**Background**

Firms that clean squares, parks and factory yards spend many hours walking behind sweepers. They want a battery-driven street sweeper that drives itself, picks up litter and sand, and works among people on foot. The buyer runs the machines itself and pays for every repair and worn part. It is a mid-priced product: dearer than a walk-behind machine, but it has to earn its cost back in saved hours.

**Goals**

- Clean a path at least 0.85 m wide at 0.9 m/s or more.
- Run for 5 hours on one charge, and keep dust down for all that time without attention.
- Carry 20 kg of litter, which one person empties without lifting gear.
- Climb an 8 degree ramp fully loaded, and stand on it with the power off.
- Take humps and its own wear without being reset by hand, and survive a knock against a kerb or post.
- Let staff change whatever wears in cleaning on site with hand tools, the machine standing on its wheels.

**Constraints**

- Pass a 1.2 m gate and fit a store 1.6 m deep, with its powered parts in any position. Stay under 1.0 m high, so that people see over it.
- Weigh no more than 200 kg empty.
- 24 V electrics, 1,250 W in all, to suit the chargers and the site's rules.
- Protection to IP54; it stays out in rain.
- Slow down near people and obstacles, and stop on touch. An emergency stop must be in reach. Staff must be able to push a dead machine away.
- 200 machines a year.
- The maker has a general machine-building shop with cutting, machining, welding, presses and painting. Its suppliers cast, forge, mould and print, and make rubber goods, wiring and circuit boards.

## Design

**What the loads come to**

I budget 165 kg for the empty machine. A sum over the pieces gives an estimated 180 kg, so I size with that. With 42 kg of water and 20 kg of litter it makes 242 kg. On 8 degrees the slope pulls with 242 × 9.81 × sin 8° = 330 N, and rolling at 2 % adds 47 N. The drive must deliver 377 N.

**Brushing, not sucking**

A suction mouth 0.85 m wide and 20 mm high needs 0.34 m³/s at 20 m/s. At 3 kPa that is 1 kW in the air alone, which leaves too little of the 1,250 W. A brush roller throws the litter into the bin with a 250 W motor, and a 50 W fan only has to hold the dust.

One roller of the full 0.85 m also loses. With a bin of that width behind it and the wheels outside, the machine grows to about 1.24 m and misses the gate. So the roller is 470 mm long, and two side brushes turn inward and feed it. Only their front arcs touch the floor, covering about 0.95 m.

**Two driven wheels behind, one caster ahead**

The bin draws out at the rear between the wheels, so a rear caster would stand in its way. Two driven wheels and one front caster leave that way free and turn on the spot without a steering gear.

Each 12 V, 120 Ah battery weighs 13 kg. The two stand above the driven wheels' axis, one on each side. The driven wheels then carry an estimated 54 % of the empty weight. With both batteries over the caster it would be about 40 %. Grip is worst with a full tank and an empty bin, nose down on the ramp: the share falls to an estimated 39 %, and standing there asks for a friction of about 0.36.

**Hub motors that leave room for the bin**

An in-line gearmotor about 200 mm long would reach some 100 mm into the bin's tunnel on each side. An outer-rotor hub motor needs no such room. It gives 22 N m rated and 45 N m peak; the ramp takes 377 × 0.102 / 2 = 19 N m. At 93 rpm the 204 mm tyre runs at 1.0 m/s.

Fully loaded, a wheel carries about 670 N, 74 mm outside the axle's seat. That is 50 N m, or about 90 MPa in the 20 mm seat with its keyway and cable bore. A threefold shock makes 270 MPa, under normalised C45's yield of 305 MPa; the nut's preload, side loads and fatigue at the notches still have to be worked out. The 6005 and 6004 bearings share the wheel load.

A spring-applied brake of 32 N m sits beside each wheel. The two hold 627 N against the slope's 330 N. A hand lever frees each brake for pushing.

**Side brushes that rise and yield in one swing**

Each arm turns on a pin that slopes up 42 degrees toward the front, so the brush rises and falls back together. The arm only rests on a lever that an electric push rod sets. It floats over humps and gives way to a post. About 7 kg, 276 mm out, needs 14 N m; the rod's 500 N on at least 121 mm gives 60 N m. If the arm's whole weight lay on the bristles, friction of 0.4 at 0.2 m radius would take 5.5 N m of the gearmotor's 6.5 N m.

**A roller that floats and leaves sideways**

The 200 mm roller runs in swinging arms, with its motor on the same arm, so the belt length never changes. The 60:16 belt turns 1,800 rpm and 1.3 N m into 480 rpm and 4.9 N m. Tip speed is 5 m/s. A third push rod sets the depth and follows 25 mm of wear. It gives at least 62 N m; about 8 kg at 165 mm needs 13 N m.

The right side plate has a 206 mm opening. The door, a side skirt and the idler plate come off, and the roller slides out with the machine on its wheels.

**Frame, covers and small pieces at 200 a year**

The frame is S235: 30 × 30 × 3 mm tube, sawn, with laser-cut plates, welded and painted. A pressed or cast chassis would need tools that this volume doesn't repay. Axles, hubs and housings are turned.

The large covers are vacuum-formed, the shell in ASA for the weather and the lower sides in ABS. Forming needs draft and rounded edges, so the tubs taper by 4 degrees. The flat lid and side panels are laser-cut. Cage nuts float 2.25 mm each way for weld scatter and heat. Bin and tank are rotomoulded polyethylene, and the sensor cups and the camera bezel are sintered nylon.

**Dust and litter**

Two 0.25 mm nozzles pass 0.12 l/min together, so 42 litres last 5.8 hours. The fan draws through a pleated filter above the bin. Filter, hood and fan leave through a door in the tail.

The bin's front lip stands 127 mm above its floor. Level with it the bin holds about 25 litres; more heaps up behind. That takes 20 kg of sand, but leaves fill it sooner. A bar across the mouth carries the bin level.

**Seeing and stopping**

A lidar on a mast looks over the body, and two safety lidars guard the front corners. Anything within 0.6 m slows the machine to 0.1 m/s. That takes 0.83 m/s², or 10 N m a wheel on level ground. Down the ramp it takes 27 N m and more grip, so the speed allowed there has to be worked out. The bumper's hollow edge gives 16 mm; stopping within it takes 0.31 m/s² plus the reaction time. A safety relay removes the drive's torque and opens two contactors, which also closes the brakes.

**Power, cables and hoses**

Lidars, camera, drives, computer, pump, push rods and fan are bought. Power units stand on a plate left of the tank and control units on its right. Leads to swinging parts leave a saddle and hang in slack loops: 280 mm to each side gearmotor, 170 mm to the roller motor, and 185 mm for each water hose.

**Building and servicing it**

The welded frame takes seals, caster and electrics first, then the roller's arms, the brush arms and the hub motors, built aside. Batteries and tank follow from above, then the shell, filter and lower covers. Roller, bumper, side brushes and bin come last, so the brushes and the bin come off first. Each side brush hangs on one screw.

**Check against the brief**

- **Path:** met by layout at about 0.95 m against 0.85 m; to be measured on the ground.
- **Speed:** met, 1.0 m/s against 0.9 m/s.
- **Running time:** to be tested. 24 V × 120 Ah over 5 hours allows 576 W on average. Without the wheel motors the ratings already make 660 W, so the real loads have to be measured, and the batteries may have to grow.
- **Dust:** water for 5.8 hours, met; the effect is to be tested.
- **Litter:** 20 kg met for dense litter but missed for leaves; the buyer has to say whether the bin must grow. One person lifts about 23 kg with the bin, which has to be checked against handling limits.
- **Ramp:** met, 19 of 22 N m. Sweeping uphill is to be tested, since little torque is left for brush drag. The brakes hold it; the tyres' grip on a wet ramp is to be tested.
- **Humps, wear and knocks:** floating and 25 mm of roller wear are met; the side brushes' rods keep about 8 mm of stroke for wear, and how much that follows has to be worked out; kerb knocks, and posts met by the bumper's free ends, each 330 mm long, are to be tested.
- **Brush change:** met for the roller, on its wheels with hand tools. A side brush's screw is reached from below, past the bristles; that is to be tested, and so is changing the rubber skirts and the front flap.
- **Width:** met for the 1.2 m gate, 1,091 mm over the bumper's ends, which stand as far out as the brushes against their upper stops; the side edges still to come stay within that, since the wheel hubs end 432 mm from the middle and an edge takes 46 mm.
- **Length:** met, 1,393 mm with the brushes in any position; the tail edge still to come must fit into the 207 mm left.
- **Height:** met, 903 mm against 1,000 mm; only the lid, opened by hand, reaches about 1,090 mm.
- **Mass:** not shown yet, 180 kg by estimate against 200 kg, with the side and tail edges still to be added; over my own budget and to be weighed.
- **Power:** 24 V is met. The ratings of all units add up to about 1,260 W, and each push rod takes up to 48 W more while it moves. They seldom all draw that at once, but the sum breaks the limit of 1,250 W. The computer holds the total under it by lowering the wheels' speed, not their torque; that is to be tested, and may slow the machine on the ramp.
- **IP54:** to be tested. Units are sealed and gutters drain the lid's seams.
- **Stopping:** slowing and edge travel are to be tested. An edge 53 mm further back and 81 mm shorter at each end would leave the sweeping bristles about 35 mm ahead of it at the corners, and they would touch first. So the front edge stands about 18 mm ahead of them and reaches as far out as they do; along a wall that keeps the bristles about 25 mm off. The sides and the back have no edge, so stopping on touch is missed there. More edges must cover the sides and the tail, leaving the bin, the filter and the charging contacts free; how they are carried past the wheels and the doors has to be worked out. Sideways the bristles still touch first, so the corner lidars stop a turn before they do, which is to be tested, also in the gate; and as these lidars don't see behind the tail, the computer lets the machine back only at 0.1 m/s. The emergency stop is met at both ends: with a button at the tail alone, someone in front would have just the pressure edge, so a second one stands on the nose, ahead of the lid.
- **Pushing a dead machine:** met on level ground, at 47 N, plus the drag of any lowered brushes, with the brake levers latched. On the ramp 330 N then pulls it downhill; how staff hold it there has to be worked out.
- **Volume:** the processes suit 200 a year.
- **Price:** not costed; whether saved hours repay it has to be worked out.

The batteries' height, 338 to 593 mm over the floor, costs some stability on cross slopes, which also needs a test. The tipping angle with a full tank has to be worked out; the computer then stops the machine well short of it, by its inertial sensor.

The model that follows doesn't have the side and tail edges yet. Those edges, the tipping limit and the tests of the computer's limits hold up release, and the tipping limit may still move the batteries.

design.py (build123d, millimetres) builds the pieces and their assembly, and ends with product, the parts list, where each made piece names the folder of its shop programs. Its other words: bodies: what moves as one, the first standing still; joins: how the copies of a body hold; joints: a tree, each at 0 in the pose drawn; stops: copies that meet at the end of a range; loops: pins that close a linkage; couples: gears, screws, belts and cables; followers: pushed along until they touch; rolls: how it runs on the floor; cables: drawn only; order: each copy with the way it comes from, and how far; show: about six seconds of the product at work; along: threaded on before the wire is fixed; carries: the load of its use; yearly: how many are made in a year; spec: the ratings, loads, sizes and flows of such a product; drives: what moves each axis; tools: tool points with their payload. Part 1 of 6:

FILE: design.py
"""Driverless street sweeper, medium size: two hub motors, a caster, two side brushes, a main roller, bin, filter and water spray.

The nose points to -y, +x is the machine's left, and the origin lies on the floor under the rear axle.
A side is +1 (left) or -1 (right). A hole at a screw's own diameter is tapped.
"""

import functools
import math

from build123d import *


SIDES, BOTH = {"left": 1, "right": -1}, (1, -1)
CLEAR = {3: 3.4, 4: 4.5, 5: 5.5, 6: 6.6, 8: 9, 10: 11}  # clearance holes, ISO 273
PITCH = {3: 0.5, 4: 0.7, 5: 0.8, 6: 1, 8: 1.25, 10: 1.5}
CLINCH_HOLE, COUNTERSINK = {4: 5.4, 5: 6.4}, 9
RIVET_NUT, RIVET_HEAD = {5: (7, 12.5, 5.5), 6: (9, 14.5, 6.5)}, 0.6  # hole, length and thread; how far the head stands proud
LOCK_WASHERS = {4: (4.4, 7.6, 1.8), 8: (8.7, 13.5, 2), 10: (10.7, 16.6, 2), 20: (21.4, 30.7, 3)}  # wedge pairs: bore, outside and thickness
PIN_D, PIN_HOLE, CLIP_GROOVE, CLIP_T = 6, 6.3, 5, 0.7  # clevis pins with DIN 6799 clips
GLUE_GAP, CROWN_SWELL = 0.2, 0.1  # a formed tub keeps a thicker crown than its mean wall
FAR = 1500  # a cut that runs right through

# ---- Skin
SKIN_HALF, SKIN_FOOT, SIDE_LEAN = 358, 230, 3  # half width at that height, and the lean of the sides
ROOF = [(-1300, 517), (-240, 782), (-80, 780), (540, 575)]  # y, z: bonnet, crown and rear slope
ROOF_R, SHOULDER_R = (220, 350), 150
FACE = dict(y=-964, z=367, r=760, lean=11, edge=65, way=-1)
BACK = dict(y=236, z=245, r=700, lean=6, edge=130, way=1)
SHELL_T, SEAM_GAP = 4, 1.5
NOSE_Z, HOOD_Z, TAIL_Z = 226, 518, 246  # lower edges
FRONT_SEAM = [(208, -687), (275, -671), (332, -641)]  # x, y: an arc over each shoulder
REAR_SEAM, SEAM_SEAL_T = -20, 2  # and the free thickness of the seal in it
NOTCH_TOP, NOTCH_HALF, NOTCH_FOOT_HALF, NOTCH_R = 319, 227, 260, 10
EYE_X, EYE_Z, EYE_D, EYE_FLOOR = 135, 455, 82, -899
CAMERA_Z, CAMERA_HOLE, CAMERA_BACK = 367, (99, 32), -934
CAMERA, CAMERA_SCREW_X = (90, 25, 25), 22.5  # depth camera: two M3 at 45 mm
SONAR_X, SONAR_Z, SONAR_D, REAR_SONAR = 245, 411, 10.5, (245, 380)
LIGHT_X, LIGHT_Z, LIGHT_ROLL, LIGHT, LIGHT_SCREW_Y = 284, 383, 3.2, (26, 284, 5), 132
CHEVRONS, CHEVRON_PITCH, LIGHT_LEAD_Y = 10, 24.5, 95
LEAD_HOLE, MAST_LEAD_HOLE = 6.5, 16
BIN_NOTCH_HALF, BIN_NOTCH_TOP = 256, 304
SERVICE_HALF, SERVICE_TOP = 204, 592  # the tail's opening for the filter
FILTER_DOOR, FILTER_DOOR_Z, FILTER_DOOR_SCREWS = (460, 296, 16), 456, (430, 200)
VENT, VENT_Y, VENT_PITCH, VENTS = (96, 8), 68, 16, 6  # in the filter door
CONSOLE_Y, STOP_X, KEY_X, ISOLATOR_X, BUTTON_HOLE = 38, -150, -95, 130, 22.5
SCREEN, SCREEN_SCREW_X, SOCKET_AT = (120, 66, 10), 45, (-246, 460)

# ---- Side panels, lower sides and doors (y, z, corner radius)
PANEL_T, PANE_T = 4, 1.5
SIDE_PANEL = [(-815, NOSE_Z, 6), (-640, NOSE_Z, 0), (44, TAIL_Z, 6), (16, 606, 70), (-95, 648, 200), (-255, 648, 200), (-770, 518, 40)]
TEARDROP = [(-110, 616), (-200, 610), (-301, 591), (-419, 554), (-533, 503), (-644, 440), (-703, 390), (-716, 355), (-692, 333), (-630, 322), (-520, 317),
            (-385, 315), (-269, 318), (-195, 336), (-131, 376), (-68, 442), (-32, 515), (-32, 572), (-56, 603)]
FRONT_PANEL_SCREWS, REAR_PANEL_SCREW, PANEL_MAGNET = [(-704, 510), (-788, 311)], (-228, 628), (-48, 318)
NOSE_SCREWS, TAIL_SCREWS = [(-665, 470), (-690, 310)], [(-4, 560), (10, 310)]  # under the side panels
HOOD_SCREWS = [(-612, 531), (-120, 612), (-36, 545)]  # under the side panels
LOWER_RIM, LOWER_DEPTH, LOWER_T, LOWER_TOP, LOWER_EDGE_R, LOWER_DRAFT = 310, 37, 4, 278, 20, 4
LOWER_SIDE = [(105, 340, 40), (-665, 340, 40), (-665, 230, 40), (-528, 126, 40), (-528, 56, 40), (105, 56, 40)]  # its front arches over the raised brush
ARCH_R, LOWER_SEAM = 106, ((-640, NOSE_Z - 12), (44, TAIL_Z - 12), 7, 1)  # the seam under the white panel: ends, width and depth
LOWER_STEPS = [(-630, NOSE_Z - 2), (-32, TAIL_Z - 2)]  # the upper edge steps down under nose and tail, so that it comes off sideways
LOWER_POSTS = [(-598, 240), (-500, 90), (-130, 258), (72, 226)]
DOOR = [(-227, 62), (-213, 165), (-232, 232), (-312, 272), (-402, 232), (-471, 62)]  # two arcs and two lines
DOOR_T, DOOR_EDGE_R, DOOR_GAP, DOOR_RECESS = 10, 6, 4, (14, 6)  # recess for each screw: diameter and depth
DOOR_SCREWS, INSERT_HOLE = [(-232, 207), (-400, 211), (-449, 90), (-230, 84)], 5  # heat-set M4 inserts

# ---- Lid: along the bonnet from the lid's front edge
LID_FRONT, LID_HALF, LID_LENGTH, LID_CORNER_R, LID_GAP = -685.5, 206, 412, 9, 2
LID_SCREWS = [(x, 20) for x in (-139, 0, 139)]
HANDLE_Y, HANDLE_PITCH, HANDLE_RISE = 230, 96, 42
LID_MAGNET_AT = (10, 388)  # beside one blade of the reed switch
HINGE_AT, HINGE_T, HINGE_HALF, LID_OPEN = (-60, -22), 4, 160, 90
HINGE_SPRINGS = ((8.2, 16, 0.9), 1.1, 4)  # DIN 2093 A16: bore, outside and thickness; fitted height, from 1.25 free; count
SHOULDER, SHOULDER_THREAD = 10, 11  # ISO 7379, 8 x 10
NECK_R, NECK_W, LID_BAR = 66, 18, (5, 35)  # goosenecks
LEDGE, LEDGE_HALF, LEDGE_T = (398, 430), 185, 4
LEDGE_SCREWS = [(x, 422) for x, _ in LID_SCREWS]
GUTTER, GUTTER_Y, GUTTER_T, GUTTER_FLANGE = (186, 214, 18), (6, 425), 2, (224, 10)  # from, to and depth; flange: to and depth
LID_SEAL, LID_SEAL_Y = (312, 18, 3), -5  # under the front seam
NOSE_STOP_Y = -120  # the second stop button, clear of the open lid

# ---- Lidars
MAST_Y, MAST_TOP, MAST_HOLE, MAST_SCREW_Z, MAST_LEAD_Z = -146, 805, 50, 750, 665
TURRET = [(0, 825), (112, 825), (152, 821), (270, 746), (0, 746)]  # diameter, z
TURRET_T, TURRET_MOUTH = 2.5, 41
PEDESTAL_Z = 838
PEDESTAL = [(11, 738), (23.4, 738, 0.5), (23.4, MAST_TOP), (40, MAST_TOP, 0.5), (40, 825), (110, 825), (110, 828), (96, PEDESTAL_Z), (11, PEDESTAL_Z, 0.5)]
LIDAR_D, LIDAR_BANDS, LIDAR_SCREW_X = 94, (5, 45, 15), 30  # base, window, cap
SHELF_Z, SHELF_HEADING, SHELF_T, SHELF_R = 356, 30, 3, 3
SHELF, SHELF_FLANGE, GUSSET = (76, 64), (40, 50), 46  # reach and width; flange width and height; gusset height
SHELF_SCREWS, SCANNER_REACH, SCANNER_LEAD_Z = (16, 40), 42, 20
SCANNER_BASE, SCANNER_HEAD, SCANNER_SCREW_Y = (50, 40), (47, 41, 38), 19  # corner lidar: two M3 in a 50 mm base

# ---- Frame
TUBE, TUBE_WALL, TUBE_R, TUBE_VENT = 30, 3, 4, 4.2
WALL_X, WALL_T, FLOOR_Z = 255, 3, 45  # inner face of the side plates, and their lower edge
DECK_Z, DECK_T, DECK_REAR, DECK_R = 300, 2, 160, 3
CHAMBER_Y, CHAMBER_FOOT, DEFLECTOR = -452, 80, 70
DECK_TOP = DECK_Z + DECK_T
RAIL_X, RAIL_Z, RAIL_TOP, RAIL_FRONT = 185, DECK_TOP + TUBE / 2, DECK_TOP + TUBE, -925
RAIL_SIDE, WALL_OUT, FRAME_REAR = RAIL_X + TUBE / 2, WALL_X + WALL_T, 240
CROSS_Y = (145, -170, -553, -757, -300)
AXLE_POST_Y, FRONT_POST_Y, FRONT_POST_TOP, REAR_POST_Y, HOOP_Z, BRACE_Z = 50, -699, 505, -200, 615, 478
OUTRIGGER_Y, BEARER_Y = -590, (-500, -410)
SIDE_PLATE = [(FRAME_REAR, FLOOR_Z, 0), (FRAME_REAR, 236, 0), (DECK_REAR, 236, 6), (DECK_REAR, DECK_TOP, 0), (-615, DECK_TOP, 0), (-615, 200, 20), (-510, FLOOR_Z, 20)]
CHEEK_T, CAGE_NUT, NUT_FLOAT = 5, (16, 14, 6), 2.25  # the nuts float that far each way, for the scatter of welding and the heat of the sun
FRONT_CHEEK = [(-802, 290, 6), (-570, 290, 6), (-570, 338, 6), (-595, 350, 10), (-595, 548, 6), (-725, 516, 6), (-725, 440, 20), (-802, 325, 10)]
FRONT_CHEEK_WINDOW = [(-755, 335, 8), (-625, 335, 8), (-625, 440, 8), (-690, 440, 8)]
REAR_CHEEK = [(-244, 594, 6), (-100, 594, 30), (-50, 545, 30), (-50, 400, 30), (-72, 345, 20), (-72, 290, 6), (28, 290, 6), (8, 588, 15), (-60, 616, 50), (-150, 638, 50), (-244, 638, 6)]
CASTER_BRACKET, CASTER_BRACKET_T = (180, 326), 4  # width and top
FRONT_PLATE_T, FRONT_PLATE_FOOT = 6, 284
BIN_RAIL, STOP_BAR, STOP_Y, LEAD_IN = (50, 4), (30, 6), -205, 45
SQUARE_BAR, GUIDE_Y, GUIDE_Z, HOOK_L = 12, -150, 210, 20
CABLE_SLOT = (24, 90)  # beside each axle
BAY_END, EAR, EAR_T = (100, 50, 58, 278), (46, 55, 218), 4  # y, width, z from, z to; width, z from, z to
LUG_T, LUG_W, LUG_RISE = 6, 24, 24

# ---- Bumper
BUMPER_Y, BUMPER_Z, BUMPER_R, BUMPER_ARC, BUMPER_END = -1060, 285, 2300, 10, 136  # ahead of the side brushes, and as far out
BUMPER_D, BUMPER_WALL, CAP = 25, 3, (31, 15, 8)  # cap: height, grip, nose
SLEEVE_D, SLEEVE_WALL, OVERTRAVEL = 30, 2.5, 16  # the safety edge's hollow chamber stands that far ahead of the bar
BRACKET_T, BRACKET_HALF, BRACKET_TOP = 5, 205, 317
BUMPER_SCREWS = [(x, 306) for x in (-137, 0, 137)]

# ---- Wheels: heights run outward along the axle from the carrier's back
WHEEL_D, CARRIER_X = 204, WALL_OUT + TUBE
AXLE_Z = WHEEL_D / 2
CARRIER_T, CARRIER_BOLTS = 16, [(y, z) for y in (-AXLE_POST_Y, AXLE_POST_Y) for z in (-42, 42)]
BRAKE_D, BRAKE_L, BRAKE_PCD = 128, 36, 112
RELEASE_AT, RELEASE_REACH, RELEASE_ANGLE = 10, 185, 10  # the brake's hand release
RIM_FROM, RIM_TO, RIM_D, RIM_BORE, RIM_PCD, RIM_SCREWS, COVER_D, COVER_T = 68, 112, 170, 152, 161, 6, 178, 6
INNER_BEARING, OUTER_BEARING, SEAL_AT, DRIVE_PIN_AT = 68, 104, 60, 44  # 6005, 6004 and a 25 x 40 x 7 seal
STATOR_FROM, STACK, STATOR_D, STATOR_TEETH, STATOR_HUB = 77, 26, 142, 27, (83, 95)
AXLE_END, AXLE_RELIEF, AXLE_BORE, AXLE_LEAD_AT = -15, (17.7, -2, 1), (10.5, 103), 99.5
AXLE_KEYS, AXLE_KEY = [(8.5, 20), (90.5, 28)], 14  # height and shaft diameter; key length
KEY_W, KEYWAY_W, KEY_DEPTH = 6, 6.05, 3.5  # DIN 6885
AXLE = [(0, AXLE_END), (20, AXLE_END, 1.2), (20, CARRIER_T), (24.97, CARRIER_T, 0.5), (24.97, 80), (31, 80), (31, STATOR_HUB[0]), (28.04, STATOR_HUB[0]),
        (28.04, OUTER_BEARING, 0.8), (19.97, OUTER_BEARING), (19.97, 116, 0.5), (0, 116)]  # the inner rings slide on and are bonded; stator seat s6
BRAKE_PINS, DOWEL_GRIP = 4, 0.02
CARRIER = [(20.04, 0, 0.5), (150, 0, 1), (150, CARRIER_T, 1), (20.04, CARRIER_T, 0.5)]
RIM = [(RIM_BORE, RIM_FROM, 0.5), (RIM_D, RIM_FROM, 0.5), (RIM_D, RIM_TO, 0.5), (RIM_BORE, RIM_TO, 0.5)]
# The outer rings turn under the load, so their seats stay tight up to 80 degrees C. A worn tyre is pressed off over the inner cover.
INNER_COVER = [(26, 34), (34.9, 34, 0.5), (34.9, 56), (50, 56, 0.5), (50, RIM_FROM - COVER_T), (RIM_D - 0.2, RIM_FROM - COVER_T, 0.5), (RIM_D - 0.2, RIM_FROM), (151.9, RIM_FROM),
               (151.9, 70, 0.5), (60, 70), (60, 80, 0.5), (46.96, 80, 0.5), (46.96, INNER_BEARING), (40, INNER_BEARING, 0.5), (40, SEAL_AT), (26, SEAL_AT)]
OUTER_COVER = [(0, 119), (34, 119), (34, 116), (41.96, 116), (41.96, OUTER_BEARING, 0.5), (54, OUTER_BEARING, 0.5), (54, 110), (151.9, 110, 0.5), (151.9, RIM_TO), (COVER_D, RIM_TO),
               (COVER_D, RIM_TO + COVER_T, 2), (146, RIM_TO + COVER_T), (134, 125), (100, 128), (60, 128), (54, 144, 4), (0, 144)]

# ---- Caster: plate with four M10 on 105 x 80
CASTER_Y, CASTER_H, CASTER_D, CASTER_W, CASTER_TRAIL = -655, 188, 152, 50, 56
CASTER_PLATE, CASTER_BOLTS, CASTER_PAD, FORK_IN, FORK_T = (104, 130, 4), (80, 105), (116, 134, 12), 60, 5

# ---- Side brushes: heights run up the brush's axis from the top of its disc
BRUSH_AT, BRUSH_TILT, BRUSH_NOD = (302, -799, 170), 9.5, 4.5
DISC_D, DISC_H, DISC_WEB, DRIVE_PIN_X = 204, 18, 10, 23
TUFT_ROWS = [(72, (96, -13, 7), (217, -116, 17)), (60, (80, -14, 7), (194, -125, 19))]  # count; radius, height and width at root and tip
GEARBOX_AT, GEARBOX, GEARBOX_SCREWS, GEARBOX_PILOT, BRUSH_MOTOR = 54, (90, 60), 73.5, 40, (70, 100)  # 90 mm square flange, 15 mm keyed shaft
HUB_TOP, HUB_FLANGE, HUB_SCREW_AT, HUB_KEYWAY = 30, 5, 20, (5, 9.8)
BRUSH_HUB = [(15.04, -DISC_WEB), (29.8, -DISC_WEB, 0.5), (29.8, 0), (64, 0), (64, HUB_FLANGE, 1), (32, HUB_FLANGE), (32, HUB_TOP, 1), (15.04, HUB_TOP, 0.5)]
BRUSH_WASHER, ARM_T, ARM_R, ARM_FLANGE = (56, 3), 6, 6, (64, 58)  # the flange on the arm's head: distance from the brush's axis, and height
NOZZLE_AT, NOZZLE_AIM, NOZZLE_DROP, NOZZLE_T, NOZZLE_BARB, ORIFICE = (38, 22), 60, 26, 8, 30, 0.25

# ---- Brush arms: heights run forward along the pin, and points lie outward and upward from it
# The pin slopes up toward the front, so the brush rises and falls back in one swing. The arm only rests on its lever:
# it floats over humps, and gives way to a kerb or post by 100 mm before it meets its stop.
PIVOT_AT, PIVOT_SLOPE, PIVOT_HOLE, PIVOT_FRONT, PIVOT_REAR, KEEPER_R = (26, -896, 260), 42, 16, 30, -43, 14.5
BRUSH_SWEEPS, BRUSH_STOP = -12, 8  # let down, the brush comes level and sweeps with its front edge
BOSS, BOSS_AT, BUSH_SEAT, BUSH_FLANGE, ARM_MITRE = (35, 43), -19, 22, 2, 20
LEVER_AT, LEVER_R, LEVER_ANGLE, BRUSH_ANCHOR, LIFT_LUG = 8, 126, 4, (112, 179), ((28, 55), (-40, 13))  # the lug's ends along the arm, and along the pin
PIVOT_PLATE = [(22, -22, 20), (22, 20, 10), (144, 27, 0), (144, 67, 0), (24, 67, 15), (-4, 110, 6)]  # its left half
PIVOT_SEAT_TOP, ROD_STUB_FOOT, DROP_SENSOR_AT, DROP_SENSOR, DROP_SCREW_X, DROP_LENS = 128, 66, 46, (36, 30, 16), 11, 12
PIVOT_PIN = [(0, PIVOT_REAR - LUG_T - 4), (42, PIVOT_REAR - LUG_T - 4, 0.5), (42, PIVOT_REAR - LUG_T), (15.9, PIVOT_REAR - LUG_T), (15.9, PIVOT_FRONT + LUG_T, 1), (0, PIVOT_FRONT + LUG_T)]
ARM_BUSH, LEVER_BUSH = ([(16.1, -seat, 0.5), (BUSH_SEAT + 0.06, -seat, 0.5), (BUSH_SEAT + 0.06, 0), (30, 0), (30, flange, 0.3), (16.1, flange, 0.5)]
                        for seat, flange in ((18, BUSH_FLANGE), (LUG_T, PIVOT_FRONT - LEVER_AT - LUG_T / 2 - 0.5)))

# ---- Main roller
# The cradle rests with a peg on its lever, so the roller floats over humps; the push rod sets its depth, down to 25 mm of wear.
ROLLER_AT, ROLLER_D, ROLLER_HALF, CORE_D, CORE_BORE = (-335, 100.5), 200, 235, 62, 50
ROLLER_ROWS, ROLLER_TUFTS, CHEVRON_TWIST = 8, 19, 36
CRADLE_AT, CRADLE_D, CRADLE_FLAT, CRADLE_X, CRADLE_T, ROLLER_SWEEPS, ROLLER_FLOAT = (-500, 150), 20, 7, 261, 5, -1, 16
CRADLE_OUT, CRADLE_PCD = CRADLE_X + CRADLE_T, 46
CRADLE_BUSH = [(20.15, WALL_X - 8, 0.5), (60, WALL_X - 8, 0.5), (60, WALL_X), (30, WALL_X), (30, CRADLE_X - 1, 0.5), (20.15, CRADLE_X - 1, 0.5)]
ROLLER_OPENING, SHIELD_R, SHIELD_FOOT = ROLLER_D / 2 + 3, ROLLER_D / 2 + 6, 50  # the roller slides out through the right side
IDLER_SCREWS, IDLER_LOBE = [(-345, 226), (-295, 226)], 12
ROLLER_EYE, ROLLER_LEVER_X, ROLLER_LEVER_W, PEG_R, PEG = (-388, 316), 279, 24, 110, (10, 24)
COLLAR_END = ROLLER_LEVER_X + LUG_T / 2 + 0.25
LEVER_COLLAR = [(8.5, CRADLE_OUT), (24, CRADLE_OUT, 0.5), (24, COLLAR_END - LUG_T - 0.5), (14, COLLAR_END - LUG_T - 0.5), (14, COLLAR_END, 0.3), (8.5, COLLAR_END)]
ROLLER_BEARING, HOUSING_PCD, HOUSING_OUT, CIRCLIP_GROOVE = 260, 77, 279, (49.5, 274, 275.85)  # 6204 and DIN 472
HOUSING = [(38, 256), (62, 256, 0.5), (62, CRADLE_OUT), (92, CRADLE_OUT), (92, HOUSING_OUT, 1), (46.98, HOUSING_OUT, 0.5), (46.98, ROLLER_BEARING), (38, ROLLER_BEARING)]
HUB_IN, TOOTH_X, TOOTH_PIN = 223, 229, (6, 60)
ROLLER_HUB = [(20.04, HUB_IN), (49.6, HUB_IN, 1.5), (49.6, ROLLER_HALF), (76, ROLLER_HALF), (76, 239, 0.5), (36, 239), (36, 248, 0.5), (20.04, 248, 0.5)]
BELT_X, BELT_W, BELT_PITCH, BELT_TEETH, BELT_SLOPE, PULLEY_TEETH = 299, 15, 5, 130, 38, (16, 60)  # HTD 5M
BELT_CENTRES, PULLEY_OUT, STUB_KEY = 227.3, 309, (295, 20)
STUB_ENDS = {"drive": PULLEY_OUT - 0.5, "idler": ROLLER_BEARING + CRADLE_T + 13.5}
ROLLER_MOTOR, MOTOR_PCD, MOTOR_PILOT, TENSION = (80, 120), 62, 36, 4
GUARD_R, GUARD_DEPTH, GUARD_T, GUARD_EDGE_R, GUARD_POSTS = (46, 58), 47, 2, 8, (62, 130)  # belt guard; its posts stand that far from the motor
SKIRT_T, STRIP_T, STRIP_W, SKIRT_Z, SKIRT_SCREW_Z = 4, 2, 18, 4, 56
SIDE_SKIRT, SIDE_SKIRT_SCREWS, SIDE_SKIRT_SCREW_Z = (-450, -222), (-440, -231), 52
HEAD_NOTCH, HUB_NOTCH = 14, (48, 16, 7, 10)  # in the drive arm: width; in the side skirts and their strips: width at top and foot, depth and corner radius
FLAP_Z, FLAP_HALF, FLAP_SCREW_Z, FLAP_SCREWS = 16, 250, CHAMBER_FOOT + 15, (-220, -110, 0, 110, 220)
ROD_SHUT, ROD_STROKE, ROD_D, ROD_SLOT = 155, 50, 20, 6.8  # push rods, pin to pin

# ---- Bin, filter, tank and battery
MOULD_DRAFT, MOULD_WALL, BEAD_X, BEAD_R, BEAD_DEPTH = 1.5, 4, 75, 30, 4
BIN_HALF, BIN_Y, BIN_Z, BIN_R = 240, (STOP_Y + 4, 239.5), (FLOOR_Z + BIN_RAIL[1], 292), 15
BUFFER, SIDE_SEAL_Y, LIP_SEAL, LIP_BEND = (440, 12, 10), -165, (12, 2, 1.5), 0.4  # buffer: length, height and thickness; seal: width and thickness of its base, thickness of its lip
BIN_MOUTH_HALF, BIN_MOUTH_REAR, BIN_LIP, BIN_HANDLE = 205, 125, 180, (240, 160, 64)  # handle: z, screw pitch, rise
BIN_BAR_AT, BIN_BAR_D, BIN_MAGNET, MAGNET_SCREW_X = (20, 262), 16, (36, 13, 7), 12
LATCH_AT, LATCH_T, LATCH_W, LATCH_REACH, LATCH_STOP, DOCK_Z, DOCK_SCREW_Z = (280, 192), 4, 22, 86, 15, 84, 20
LATCH_SPRINGS = ((8.2, 16, 0.6), 0.88, 5)  # DIN 2093 B16, 1.05 high when free
FILTER_Y, FILTER_FRAME, FILTER_PACK, PLEATS, DUCT = -12.5, (396, 340, 8), (296, 245, 100), 42, (320, 265)
TUB, TUB_T, TUB_DRAFT, TUB_R = (324, 284, 150), 3, 4, (30, 15, 8)  # corner, top and foot radii
FILTER_KNOBS, FILTER_SLIDE = [(side * RAIL_X, 150) for side in BOTH], 22  # its front edge slides that far under two hooks
FAN_AT, FAN_INLET, FAN_R, FAN_H, FAN_PCD, FAN_SNOUT, SHAKER_LEAD = (-48, 8), 88, 76, 60, 120, (52, 190), (100, -60)
SHAKER_BAR, SHAKER_SCREW_X = (296, 30, 6), 34
TANK_HALF, TANK_Y, TANK_Z, TANK_R = 195, (-565, -220), (RAIL_TOP, 668), 15
FILLER_Y, FILLER_D, FILLER_H, FILLER_BORE, TANK_PORTS, PORT_D = -385, 96, 24, 70, [(-110, -465), (110, -465)], 20
SUMP, SUMP_Y, TANK_PAD = (329, 212, 24), -426.5, (120, 20, 8)  # the sump stands on two bearers, in foam pads between the rails and two cross tubes
STEM_D, STEM_L, SUCTION_BARB = 12, TANK_Z[1] - TANK_Z[0] + SUMP[2] - MOULD_WALL - 4, (24, 9)  # barb: reach and height
STRAP_Y, STRAP_W, STRAP_T, STRAP_SCREW_Z, STRAP_SLOT = (-520, -270), 30, 1.5, 578, 10
# Two batteries in series stand over the driven wheels, which then carry more than half of the weight.
BATTERY, BATTERY_AT, PAD_T, TERMINALS = (112, 250, 255), (261, -30), 3, [(-34, -45), (-34, 45)]
TRAY, TRAY_T, TRAY_PLAY, CLAMP_BAR = (282, 20), 3, 0.5, (280, 30, 5)  # tray: length and height of its sides
BATTERY_POST_Y = (BATTERY[1] + SQUARE_BAR) / 2 + TRAY_PLAY
CLAMP_PAD = (85, 60, 10)  # distance from the middle, length and thickness
PUMP_DECK, PUMP_DECK_T = [(RAIL_SIDE, -576, 8), (RAIL_SIDE, -676, 8), (165, -676, 4), (165, -730, 8)], 4  # its left half
PUMP_DECK_SCREWS = (-660, -615)

# ---- Electrics: each unit's width, height and depth, and where it stands
PLATE_T, UNIT_EAR, UNIT_FOOT = 6, 6, 2
UNIT_PLATE = [(-570, 305, 8), (-250, 305, 8), (-188, 370, 8), (-188, 590, 8), (-570, 590, 8)]
PLATE_RAIL_SCREWS, PLATE_POST_SCREWS = (-520, -380), (400, 545)
UNITS = {"Wheel drive": ((130, 90, 32), 1, [(-305, 510)]), "Brush driver": ((84, 52, 26), 1, [(y, 436) for y in (-515, -405, -295)]),
         "Fuse block": ((150, 60, 30), 1, [(-480, 370)]), "Contactor": ((56, 46, 55), 1, [(-435, 490), (-522, 490)]), "Main fuse": ((60, 28, 26), 1, [(-270, 365)]),
         "Precharge unit": ((44, 28, 22), 1, [(-480, 540)]), "Computer": ((150, 104, 55), -1, [(-310, 495)]), "Router": ((100, 66, 28), -1, [(-490, 510)]),
         "Safety relay": ((90, 50, 36), -1, [(-335, 412)]), "Converter": ((60, 44, 24), -1, [(-350, 356)]), "Dock diode": ((56, 28, 20), -1, [(-400, 568)])}
DECK_UNITS = {"Pump": ((110, 60, 62), (-90, -680)), "Water valve": ((44, 36, 50), (45, -690)), "Inertial sensor": ((36, 36, 16), (125, -610))}
BIN_SWITCH_AT, BIN_SWITCH_D, ISOLATOR = (-88, 250), 12, (54, 50, 48)
UNIT_PLUGS = {  # in rows along the lower and the upper edge of each unit's front
    "Wheel drive": [["supply", "torque off", "CAN out", "CAN in", "right brake", "right motor", "left brake", "left motor"]],
    "Brush driver": [["motor", "supply", "CAN out", "CAN in"]],
    "Fuse block": [["converter", "safety relay", "board", "dock", "dock return", "battery"], ["driver 1", "contactor", "driver 2", "isolator", "wheel drive", "driver 3"]],
    "Contactor": [["out", "coil", "in"], ["tap out", "tap in"]], "Main fuse": [["out", "in"]], "Precharge unit": [["out", "in"]], "Dock diode": [["dock", "socket", "out"]],
    "Computer": [["screen", "drives", "safety relay", "supply", "board", "router", "camera"]],
    "Router": [["roof lidar", "computer", "supply"]],
    "Safety relay": [["bin", "supply", "bumper", "left lidar", "right lidar"], ["key", "stop", "computer", "wheel drive", "contactor 1", "contactor 2"]],
    "Converter": [["in", "key", "computer", "router"]], "Inertial sensor": [["drop sensor", "board"]]}
PLUG, VALVE_OUTLET_X, BARB_Z, BOARD_SLOT = (12, 8), 14, 12, (124, 10)  # a plug's width and height
GROMMETS = {"Lead grommet": (4, LEAD_HOLE, 8.5), "Mast grommet": (9, MAST_LEAD_HOLE, 19),
            "Tank grommet": (STEM_D - 0.4, PORT_D + 0.6, 23.5)}  # bore, seat and lips
SADDLE, SADDLE_RISE = (20, 20, 2), 3.2  # the base of a cable saddle, and the height of the cable's underside
ROLLER_LEAD_X = 320  # its saddle sits under the long outrigger, far enough out for an arch over the side plate
HOSE_SADDLE_AT, HOSE_HEADING = (194, -953), 10  # under the bumper bracket, ahead of the lever's swing; the hose leaves inward, that far toward the front
BOARD, BOARD_AT, BOARD_HOLES, BOARD_GAP, BOARD_ROOM, BOX_T = (150, 100, 1.6), (-482, 400), (140, 90), 8, 25, 2
BOX, BOX_R, GASKET, GASKET_FITTED = (167, 117), (12, 6), (172, 122, 4), 2.8  # the board's cover at its rim; its corner and edge radii

BOARD_R, BOARD_ROW, POWER_PLUGS = 3, 42, ["24 V", "left rod", "right rod", "roller rod", "fan", "pump", "valve", "shaker", "left light", "right light"]
SIGNAL_PLUGS = ["CAN", "inertial sensor", "left eye", "right eye", "sonar 1", "sonar 2", "sonar 3", "sonar 4", "level", "lid"]
PLUG_AT = {name: (12.6 * (k - 4.5), way * BOARD_ROW) for way, row in ((-1, POWER_PLUGS), (1, SIGNAL_PLUGS)) for k, name in enumerate(row)}

UP, DOWN = (Align.CENTER, Align.CENTER, Align.MIN), (Align.CENTER, Align.CENTER, Align.MAX)
X, Y, Z = Vector(1, 0, 0), Vector(0, 1, 0), Vector(0, 0, 1)


# ======== Shared geometry

def sin(degrees):
    return math.sin(math.radians(degrees))


def cos(degrees):
    return math.cos(math.radians(degrees))


def tan(degrees):
    return math.tan(math.radians(degrees))


def facing(point, way, across=None):
    """A place whose z axis points the given way."""
    return Location(Plane(origin=point, z_dir=way, x_dir=across))


def ring_of(diameter, count, start=0):
    return [(diameter / 2 * cos(start + 360 * k / count), diameter / 2 * sin(start + 360 * k / count)) for k in range(count)]


def grid_of(width, length):
    return [(x * width / 2, y * length / 2) for x in (-1, 1) for y in (-1, 1)]


def swung(point, pivot, angle):
    """A point of a plane, turned anticlockwise about a pivot."""
    y, z = point[0] - pivot[0], point[1] - pivot[1]
    return pivot[0] + y * cos(angle) - z * sin(angle), pivot[1] + y * sin(angle) + z * cos(angle)


def rounded(corners):
    """An outline through corners (u, v, radius)."""
    points = [c[:2] for c in corners]
    clockwise = sum(a[0] * b[1] - a[1] * b[0] for a, b in zip(points, points[1:] + points[:1])) < 0
    with BuildSketch() as outline:
        Polygon(*(points[::-1] if clockwise else points), align=None)
        for u, v, *radius in corners:
            if radius and radius[0]:
                fillet(outline.vertices().sort_by_distance((u, v, 0))[0], radius[0])
    return outline.sketch


def both_halves(corners, shift=0):
    """An outline that is symmetric about its v axis, from the corners of one half."""
    return rounded([(side * (u + shift), v, radius) for side in BOTH for u, v, radius in corners[::side]])


def chamfered(corners):
    """Points (radius, height) of a half section that is given as (diameter, height, chamfer)."""
    points, out = [Vector(c[0] / 2, c[1]) for c in corners], []
    for k, corner in enumerate(corners):
        here, size = points[k], corner[2] if len(corner) > 2 else 0
        out += [here + (points[n % len(points)] - here).normalized() * size for n in (k - 1, k + 1)] if size else [here]
    return [(p.X, p.Y) for p in out]


def half_section(corners):
    """The face that is revolved about z."""
    return Plane.XZ * rounded(chamfered(corners))


def bent_section(points, thickness, radius):
    """The section of a bent sheet: points lie on one face, and the metal is to the left of the way along them."""
    p = [Vector(*q) for q in points]
    ways = [(b - a).normalized() for a, b in zip(p, p[1:])]
    near, far = [], []
    for here, before, after in zip(p, ways[:1] + ways, ways + ways[-1:]):
        turn = before.cross(after).Z
        other = here + Z.cross(before + after) * (thickness / (1 + before.dot(after)))
        radii = (0, 0) if abs(turn) < 1e-6 else (radius + thickness, radius) if turn > 0 else (radius, radius + thickness)
        near.append((here.X, here.Y, radii[0]))
        far.append((other.X, other.Y, radii[1]))
    return rounded(near + far[::-1])


def drill(places, diameter, depth=None):
    """Holes in the piece that is being built: down from each place, or right through."""
    with Locations(*places):
        Cylinder(diameter / 2, depth or FAR, align=DOWN if depth else Align.CENTER, mode=Mode.SUBTRACT)


def drill_blind(places, diameter, depth):
    """Blind holes that end in the drill's point; a tapped one is drilled three pitches deeper at the core size."""
    core, run_out = diameter - PITCH.get(diameter, 0), 3 * PITCH.get(diameter, 0)
    drill(places, diameter, depth)
    drill(places, core, depth + run_out)
    with Locations(*[place * Pos(0, 0, -depth - run_out) for place in places]):
        Cone(0, core / 2, core / 2 / tan(59), align=DOWN, mode=Mode.SUBTRACT)


def side_x(z, inset=0):
    return SKIN_HALF - (z - SKIN_FOOT) * tan(SIDE_LEAN) - inset / cos(SIDE_LEAN)


def on_side(side, y, z, out=0):
    """On the flat of the skin's side, facing outward."""
    normal = Vector(side * cos(SIDE_LEAN), 0, sin(SIDE_LEAN))
    slope = Vector(-side * sin(SIDE_LEAN), 0, cos(SIDE_LEAN))
    return facing(Vector(side * side_x(0), y, 0) + slope * z + normal * out, normal, Y * side)


def along_side(side, inner, thickness):
    """The place of a flat piece, drawn in y and z, whose inner face lies that far outside the skin."""
    place = on_side(side, 0, 0, inner if side > 0 else inner + thickness)
    return place if side > 0 else place * Rot(0, 180, 0)


def on_wall(side, x, y, z):
    """On an upright face of the frame, facing outward."""
    return facing((side * x, y, z), X * side, Y * side)


def flat_on_wall(side, x, thickness):
    """The place of a flat piece, drawn in y and z, whose inner face lies at x."""
    return Location(Plane.YZ.offset(x if side > 0 else -x - thickness))


def end_axis(end):
    """The upright axis of the face's or the back's crown."""
    return Location((0, end["y"], end["z"]), (end["way"] * end["lean"], 0, 0)) * Pos(0, -end["way"] * end["r"], 0)


def on_end(end, x, z, inset=0):
    """On the face or the back, facing outward with y upward."""
    radius = end["r"] - inset
    reach = math.sqrt(radius**2 - x**2)
    height = (z - end["z"] + (end["r"] - reach) * sin(end["lean"])) / cos(end["lean"])
    normal = Vector(x, end["way"] * reach, 0).normalized()
    return end_axis(end) * facing(normal * radius + Z * height, normal, Z.cross(normal))


def on_roof(stretch, y):
    """On the middle line of the bonnet (0) or the rear slope (2)."""
    (y0, z0), (y1, z1) = ROOF[stretch : stretch + 2]
    slope = (z1 - z0) / (y1 - y0)
    return Location((0, y, z0 + slope * (y - y0)), (math.degrees(math.atan(slope)), 0, 0))


def corner_centre(side, z):
    """The middle of the round between the face and a side."""
    return on_end(FACE, side * side_x(z, FACE["edge"]), z, FACE["edge"]).position


CORNER_AXIS = corner_centre(1, SHELF_Z) - corner_centre(1, SHELF_Z - SHELF_FLANGE[1])
SHELF_WAY = Vector(cos(SHELF_HEADING), -sin(SHELF_HEADING), 0)
SHELF_LEAN = math.degrees(math.atan(-CORNER_AXIS.dot(SHELF_WAY) / CORNER_AXIS.Z))


def shelf_place(side):
    """Where the top of a lidar shelf meets the nose's corner, x pointing outward."""
    way = Vector(side * SHELF_WAY.X, SHELF_WAY.Y, 0)
    normal = way * cos(SHELF_LEAN) + Z * sin(SHELF_LEAN)
    centre = corner_centre(side, SHELF_Z - SHELF_FLANGE[1] / 2 - FACE["edge"] * sin(SHELF_LEAN))
    touch = centre + normal * FACE["edge"]
    return facing(touch + (Z * cos(SHELF_LEAN) - way * sin(SHELF_LEAN)) * ((SHELF_Z - touch.Z) / cos(SHELF_LEAN)), Z, way)


def on_shelf_flange(down, out=0):
    """In the shelf's own coordinates: on the back of its flange, facing outward."""
    return Rot(0, 90 - SHELF_LEAN, 0) * Pos(down, 0, out)


def light_place(side):
    return on_end(FACE, side * LIGHT_X, LIGHT_Z) * Rot(0, 0, side * LIGHT_ROLL)


PIVOT_WAY, PIVOT_UP = Vector(0, -cos(PIVOT_SLOPE), sin(PIVOT_SLOPE)), Vector(0, sin(PIVOT_SLOPE), cos(PIVOT_SLOPE))


def brush_place(side):
    """x points outward, square to the arm's pin."""
    up = Vector(-side * sin(BRUSH_TILT) * cos(BRUSH_NOD), -sin(BRUSH_NOD), cos(BRUSH_TILT) * cos(BRUSH_NOD))
    return facing((side * BRUSH_AT[0], *BRUSH_AT[1:]), up, up.cross(PIVOT_WAY) * side)


def on_pivot(side, point, height):
    """A point beside a brush arm's pin; side 0 is the middle between the two."""
    return Vector(side * (PIVOT_AT[0] + point[0]), *PIVOT_AT[1:]) + PIVOT_UP * point[1] + PIVOT_WAY * height


def along_pivot(side, height):
    return facing(on_pivot(side, (0, 0), height), PIVOT_WAY, X * (side or 1))


def on_door(x, y, out=0):
    """In the filter door's own coordinates: on the back's crown, facing outward."""
    return Pos(0, y, -BACK["r"]) * Rot(0, math.degrees(math.asin(x / BACK["r"])), 0) * Pos(0, 0, BACK["r"] + out)


def bin_x(z):
    return BIN_HALF - abs(z - sum(BIN_Z) / 2) * tan(MOULD_DRAFT)


def wheel_place(side):
    return on_wall(side, CARRIER_X, 0, AXLE_Z)


def rod_place(anchor, eye, motor_way):
    """A push rod that hangs on its anchor pin and points at its eye; its motor lies toward motor_way."""
    along = (Vector(eye) - Vector(anchor)).normalized()
    return facing(anchor, along, along * along.dot(motor_way) - motor_way)


def rod_motion(anchor, eye, pivot, angles):
    """The rod's travel and the housing's swing over a lift's range; points lie in the plane of the swing."""
    aim = lambda p: math.degrees(math.atan2(p[1] - anchor[1], p[0] - anchor[0]))
    way = [swung(eye, pivot, angles[0] + (angles[-1] - angles[0]) * k / 20) for k in range(21)]
    moves = [math.dist(anchor, p) - math.dist(anchor, eye) for p in way], [(aim(p) - aim(eye) + 180) % 360 - 180 for p in way]
    return [(min(move), max(move)) for move in moves]


def lift_range(anchor, eye, pivot):
    """A lever's angles at the two end switches of its push rod."""
    a, b = math.dist(pivot, anchor), math.dist(pivot, eye)
    spread = math.atan2(anchor[1] - pivot[1], anchor[0] - pivot[0]) - math.atan2(eye[1] - pivot[1], eye[0] - pivot[0])
    spreads = [math.copysign(math.acos((a * a + b * b - rod * rod) / (2 * a * b)), spread) for rod in (ROD_SHUT, ROD_SHUT + ROD_STROKE)]
    return sorted(round(math.degrees(spread - other), 1) for other in spreads)


LID_PLACE, CONSOLE = on_roof(0, LID_FRONT), on_roof(2, CONSOLE_Y)
MOTOR_AT = (ROLLER_AT[0] - BELT_CENTRES * cos(BELT_SLOPE), ROLLER_AT[1] + BELT_CENTRES * sin(BELT_SLOPE))
GUARD_HOLES = [(MOTOR_AT[0] + run * cos(BELT_SLOPE), MOTOR_AT[1] - run * sin(BELT_SLOPE)) for run in GUARD_POSTS]
ORIGIN, ARM_WAY = (0, 0), Plane(brush_place(1)).x_dir
ARM_ANGLE, ARM_REACH = ARM_WAY.get_angle(X), (Vector(BRUSH_AT) - PIVOT_AT).dot(ARM_WAY) - ARM_FLANGE[0]
BRUSH_EYE, ROLLER_ANCHOR = swung((LEVER_R, 0), ORIGIN, LEVER_ANGLE), (CROSS_Y[1] - TUBE / 2 - LUG_RISE, RAIL_Z)
BRUSH_LIFT, ROLLER_LIFT = lift_range(BRUSH_ANCHOR, BRUSH_EYE, ORIGIN), lift_range(ROLLER_ANCHOR, ROLLER_EYE, CRADLE_AT)
ROLLER_LEVER_ANGLE = math.degrees(math.atan2(ROLLER_EYE[1] - CRADLE_AT[1], ROLLER_EYE[0] - CRADLE_AT[0]))
PEG_AT = swung((CRADLE_AT[0] + PEG_R, CRADLE_AT[1] + (ROLLER_LEVER_W + PEG[0]) / 2), CRADLE_AT, ROLLER_LEVER_ANGLE)
LATCH_STOPS = [(LATCH_AT[0] - LATCH_STOP, LATCH_AT[1] - LATCH_W / 2 - 2.5), (LATCH_AT[0] + LATCH_W / 2 + 2.5, LATCH_AT[1] + LATCH_STOP)]
FILTER_DOOR_PLACE, FILTER_DOOR_HOLES = on_end(BACK, 0, FILTER_DOOR_Z), [on_door(*p) for p in grid_of(*FILTER_DOOR_SCREWS)]
FILTER_PLACE = Pos(0, FILTER_Y, RAIL_TOP)
TUB_PLACE = FILTER_PLACE * Pos(0, 0, FILTER_FRAME[2])
FAN_PLACE = TUB_PLACE * Pos(*FAN_AT, TUB[2] + TUB_T)
PLATE_OUT, PUMP_DECK_TOP = RAIL_SIDE + RIVET_HEAD + PLATE_T, RAIL_TOP + RIVET_HEAD + PUMP_DECK_T
BOARD_PLACE = on_wall(-1, PLATE_OUT + BOARD_GAP, *BOARD_AT)
BOX_DEPTH = BOARD_GAP + BOARD[2] + BOARD_ROOM + BOX_T - GASKET_FITTED
BATTERY_Z = RAIL_TOP + TRAY_T + PAD_T
CLAMP_Z = BATTERY_Z + BATTERY[2] + 0.7 * CLAMP_PAD[2]
BRACKET_Y = RAIL_FRONT - FRONT_PLATE_T


# ======== Skin and covers

@functools.cache
def skin(inset=0):
    """The white body as one solid, that far inside its outer face."""
    with BuildPart() as body:
        with BuildSketch(Plane.YZ):
            add(rounded([(ROOF[0][0], -100), (ROOF[3][0], -100), ROOF[3], (*ROOF[2], ROOF_R[1]), (*ROOF[1], ROOF_R[0]), ROOF[0]]))
            offset(amount=-SHOULDER_R, kind=Kind.INTERSECTION)
        extrude(amount=SKIN_HALF, both=True)
        with BuildSketch(Plane.XZ):
            add(rounded([(s * side_x(z, SHOULDER_R), z) for s, z in ((-1, 0), (1, 0), (1, 900), (-1, 900))]))
        extrude(amount=FAR, both=True, mode=Mode.INTERSECT)
        offset(amount=SHOULDER_R - inset)  # rounds the shoulders
        split(bisect_by=Plane.XY.offset(100))
        for end in (FACE, BACK):
            with Locations(end_axis(end)):
                Cylinder(end["r"] - inset, 2 * FAR, mode=Mode.INTERSECT)
            crown = max((f for f in body.faces().filter_by(GeomType.CYLINDER) if end["way"] * (end["y"] - f.center().Y) < 100), key=lambda f: f.area)
            fillet([e for e in crown.edges() if e.center().Z > 101], end["edge"] - inset)
    return body.part


@functools.cache
def shell(outer=0, inner=SHELL_T):
    return skin(outer) - skin(inner)


def seam_plan(way):
    """Seen from above: all that lies ahead of the front seam (-1), or between the two seams (+1)."""
    arc = [(x, y + way * SEAM_GAP / 2) for x, y in FRONT_SEAM]
    far, wide = -FAR if way < 0 else REAR_SEAM - SEAM_GAP / 2, SKIN_HALF + 100
    with BuildSketch() as plan:
        with BuildLine():
            Line((0, arc[0][1]), arc[0])
            ThreePointArc(*arc)
            Polyline(arc[2], (wide, arc[2][1]), (wide, far), (0, far))
            mirror(about=Plane.YZ)
        make_face()
        fillet([v for v in plan.vertices() if abs(abs(v.X) - arc[2][0]) < 0.01], 20)
    return plan.sketch


def nose_windows():
    """Seen from the front: the notch for the bumper, the eyes and the mouth."""
    foot, flare = NOSE_Z - 20, (NOTCH_FOOT_HALF - NOTCH_HALF) / (NOTCH_TOP - NOSE_Z)
    with BuildSketch() as windows:
        add(rounded([(-NOTCH_FOOT_HALF - 20 * flare, foot), (NOTCH_FOOT_HALF + 20 * flare, foot), (NOTCH_HALF, NOTCH_TOP, NOTCH_R), (-NOTCH_HALF, NOTCH_TOP, NOTCH_R)]))
        with Locations((-EYE_X, EYE_Z), (EYE_X, EYE_Z)):
            Circle(EYE_D / 2)
        with Locations((0, CAMERA_Z)):
            SlotOverall(*CAMERA_HOLE)
    return windows.sketch


def countersink_sides(points):
    """Countersunk M4 holes through both sides of the cover that is being built."""
    with Locations(*[on_side(s, y, z) for s in SIDES.values() for y, z in points]):
        CounterSinkHole(CLEAR[4] / 2, COUNTERSINK / 2, SHELL_T + 2, 90)


def drill_shell(places, diameter):
    drill([place * Pos(0, 0, 3) for place in places], diameter, SHELL_T + 6)

def make_nose():
    sides = SIDES.values()
    with BuildPart() as nose:
        add(shell())
        with BuildSketch(Plane.XY.offset(NOSE_Z)):
            add(seam_plan(-1))
        extrude(amount=FAR, dir=Z, mode=Mode.INTERSECT)
        with BuildSketch(Plane.XZ):
            add(nose_windows())
        extrude(amount=FAR, mode=Mode.SUBTRACT)
        drill_shell([on_end(FACE, s * SONAR_X, SONAR_Z) for s in sides], SONAR_D)
        drill_shell([LID_PLACE * Pos(0, NOSE_STOP_Y)], BUTTON_HOLE)
        drill_shell([light_place(s) * Pos(0, way * LIGHT_SCREW_Y) for s in sides for way in (-1, 1)], CLEAR[3])
        drill_shell([light_place(s) * Pos(0, LIGHT_LEAD_Y) for s in sides] + [shelf_place(s) * on_shelf_flange(-SCANNER_LEAD_Z) for s in sides], LEAD_HOLE)
        drill_shell([shelf_place(s) * on_shelf_flange(down) for s in sides for down in SHELF_SCREWS], CLEAR[4])
        drill_shell([on_side(s, y, z) for s in sides for y, z in FRONT_PANEL_SCREWS], CLEAR[5])
        countersink_sides(NOSE_SCREWS)
    return nose.part


def lid_opening():
    rear = LID_FRONT + LID_LENGTH * Plane(LID_PLACE).y_dir.Y + LID_GAP + 1
    half, radius = LID_HALF + LID_GAP, LID_CORNER_R + LID_GAP
    return rounded([(-half, -FAR), (half, -FAR), (half, rear, radius), (-half, rear, radius)])


def make_hood():
    with BuildPart() as hood:
        add(shell())
        with BuildSketch(Plane.XY.offset(HOOD_Z)):
            add(seam_plan(1))
            add(lid_opening(), mode=Mode.SUBTRACT)
            with Locations((0, MAST_Y)):
                Circle(MAST_HOLE / 2, mode=Mode.SUBTRACT)
        extrude(amount=FAR, dir=Z, mode=Mode.INTERSECT)
        drill_shell([on_side(s, *REAR_PANEL_SCREW) for s in SIDES.values()], CLEAR[5])
        drill_shell([LID_PLACE * Pos(*p) for p in LEDGE_SCREWS], CLEAR[4])
        countersink_sides(HOOD_SCREWS)
    return hood.part


def make_seam_seal():  # stuck to the hood's rear edge; the tail is pushed home against it
    with BuildPart() as seal:
        add(shell())
        with Locations((0, REAR_SEAM - SEAM_GAP / 2, HOOD_Z)):
            Box(FAR, SEAM_SEAL_T, FAR, align=(Align.CENTER, Align.MIN, Align.MIN), mode=Mode.INTERSECT)
    return seal.part


def tail_opening():
    """Seen from the rear: the notch for the bin, and over it the opening for the filter."""
    return both_halves([(BIN_NOTCH_HALF, TAIL_Z - 20, 0), (BIN_NOTCH_HALF, BIN_NOTCH_TOP, NOTCH_R), (SERVICE_HALF, BIN_NOTCH_TOP, NOTCH_R), (SERVICE_HALF, SERVICE_TOP, NOTCH_R)])


def make_tail():
    with BuildPart() as tail:
        add(shell())
        with Locations((0, REAR_SEAM + SEAM_GAP / 2, TAIL_Z)):
            Box(FAR, FAR, FAR, align=(Align.CENTER, Align.MIN, Align.MIN), mode=Mode.INTERSECT)
        with BuildSketch(Plane.XZ):
            add(tail_opening())
        extrude(amount=-FAR, mode=Mode.SUBTRACT)
        drill_shell([CONSOLE * Pos(x, 0) for x in (STOP_X, KEY_X, ISOLATOR_X, 0)] + [on_end(BACK, *SOCKET_AT)], BUTTON_HOLE)
        drill_shell([CONSOLE * Pos(s * SCREEN_SCREW_X, 0) for s in (-1, 1)], CLEAR[4])
        drill_shell([on_end(BACK, s * REAR_SONAR[0], REAR_SONAR[1]) for s in (-1, 1)], SONAR_D)
        drill_shell([FILTER_DOOR_PLACE * hole for hole in FILTER_DOOR_HOLES], INSERT_HOLE)
        countersink_sides(TAIL_SCREWS)
    return tail.part


def door_vents():
    with BuildSketch() as vents:
        with Locations((0, VENT_Y)), GridLocations(0, VENT_PITCH, 1, VENTS):
            SlotOverall(*VENT)
    return vents.sketch


def make_filter_door():  # bent hot to the back's crown
    (width, height, corner), radius = FILTER_DOOR, BACK["r"]
    half = math.degrees(width / 2 / radius)
    with BuildPart() as door:
        with BuildSketch(Plane.XZ):
            with Locations((0, -radius)):
                Circle(radius + SHELL_T)
                Circle(radius, mode=Mode.SUBTRACT)
            add(rounded([(0, -radius), *[(s * FAR * sin(half), FAR * cos(half) - radius) for s in BOTH]]), mode=Mode.INTERSECT)
        extrude(amount=height / 2, both=True)
        fillet(door.edges().filter_by(GeomType.LINE).group_by(SortBy.LENGTH)[0], corner)
        extrude(door_vents(), amount=2 * SHELL_T, both=True, mode=Mode.SUBTRACT)
        drill_shell([hole * Pos(0, 0, SHELL_T) for hole in FILTER_DOOR_HOLES], CLEAR[4])
    return door.part


def door_outline():
    with BuildSketch() as outline:
        with BuildLine():
            ThreePointArc(*DOOR[:3])
            ThreePointArc(*DOOR[2:5])
            Polyline(*DOOR[4:], DOOR[0])
        make_face()
        fillet(outline.vertices(), 14)
    return outline.sketch


def make_side_panel():
    with BuildPart() as panel:
        with BuildSketch():
            add(rounded(SIDE_PANEL))
            add(offset(door_outline(), DOOR_GAP, mode=Mode.PRIVATE), mode=Mode.SUBTRACT)
        extrude(amount=PANEL_T)
        drill([*FRONT_PANEL_SCREWS, REAR_PANEL_SCREW], CLEAR[5])
    return panel.part


def make_side_pane():
    with BuildPart() as pane:
        with BuildSketch():
            with BuildLine():
                Spline(*TEARDROP, periodic=True)
            make_face()
        extrude(amount=PANE_T, dir=Z)
    return pane.part


def lower_form(inset=0, below=0):
    """The lower side as a solid, drawn in y and z, with its rim on z = 0."""
    with BuildPart() as form:
        with BuildSketch(Plane.XY.offset(-below)):
            add(rounded(LOWER_SIDE))
            if inset or below:
                offset(amount=below * tan(LOWER_DRAFT) - inset / cos(LOWER_DRAFT))
        extrude(amount=LOWER_DEPTH - inset + below, taper=LOWER_DRAFT)
        fillet(form.edges().group_by(Axis.Z)[-1], LOWER_EDGE_R - inset)
    return form.part


def lower_windows():
    with BuildSketch() as windows:
        with Locations((0, AXLE_Z)):
            Circle(ARCH_R)
            Rectangle(2 * ARCH_R, 2 * ARCH_R, align=(Align.MIN, Align.CENTER))  # open to the rear
        for (y, z), far in zip(LOWER_STEPS, (-800, 200)):
            add(rounded([(y, z, 10), (far, z), (far, LOWER_TOP + 40), (y, LOWER_TOP + 40)]))
        add(idler_outline(ROLLER_OPENING - ROLLER_D / 2))  # the roller and its idler plate pass here
    return windows.sketch


def lower_seam():
    start, end, width, _ = LOWER_SEAM
    with BuildSketch() as seam:
        SlotCenterPoint((Vector(start) + end) / 2, end, width)
    return seam.sketch


def make_left_lower_side():
    with BuildPart() as cover:
        add(lower_form())
        add(lower_form(LOWER_T, 2), mode=Mode.SUBTRACT)
        split(bisect_by=Plane.XZ.offset(-LOWER_TOP))
        with BuildSketch():
            add(lower_windows())
        extrude(amount=LOWER_DEPTH, mode=Mode.SUBTRACT)
        extrude(Pos(0, 0, LOWER_DEPTH) * lower_seam(), amount=LOWER_SEAM[3], dir=-Z, mode=Mode.SUBTRACT)
        drill(LOWER_POSTS, CLEAR[5])
        drill(DOOR_SCREWS, INSERT_HOLE)
    return cover.part


def make_right_lower_side():
    with BuildPart() as cover:
        add(mirror(make_left_lower_side(), Plane.YZ, mode=Mode.PRIVATE))
    return cover.part


def make_left_door():
    with BuildPart() as door:
        with BuildSketch():
            add(door_outline())
        extrude(amount=DOOR_T, dir=Z)
        fillet(door.edges().group_by(Axis.Z)[-1], DOOR_EDGE_R)
        drill([(*p, DOOR_T) for p in DOOR_SCREWS], *DOOR_RECESS)
        drill(DOOR_SCREWS, CLEAR[4])
    return door.part


def make_right_door():
    with BuildPart() as door:
        add(mirror(make_left_door(), Plane.YZ, mode=Mode.PRIVATE))
    return door.part


def make_lid():
    with BuildPart() as lid:
        with BuildSketch():
            add(rounded([(-LID_HALF, 0, 2), (LID_HALF, 0, 2), (LID_HALF, LID_LENGTH, LID_CORNER_R), (-LID_HALF, LID_LENGTH, LID_CORNER_R)]))
        extrude(amount=-SHELL_T)
        drill([*LID_SCREWS, (0, HANDLE_Y - HANDLE_PITCH / 2), (0, HANDLE_Y + HANDLE_PITCH / 2)], CLEAR[4])
    return lid.part


def make_lid_ledge():
    with BuildPart() as ledge:
        with BuildSketch(Plane.XY.offset(-SHELL_T)):
            with Locations((0, sum(LEDGE) / 2)):
                RectangleRounded(2 * LEDGE_HALF, LEDGE[1] - LEDGE[0], 4)
        extrude(amount=-LEDGE_T)
        drill(LEDGE_SCREWS, CLEAR[4])
    return ledge.part
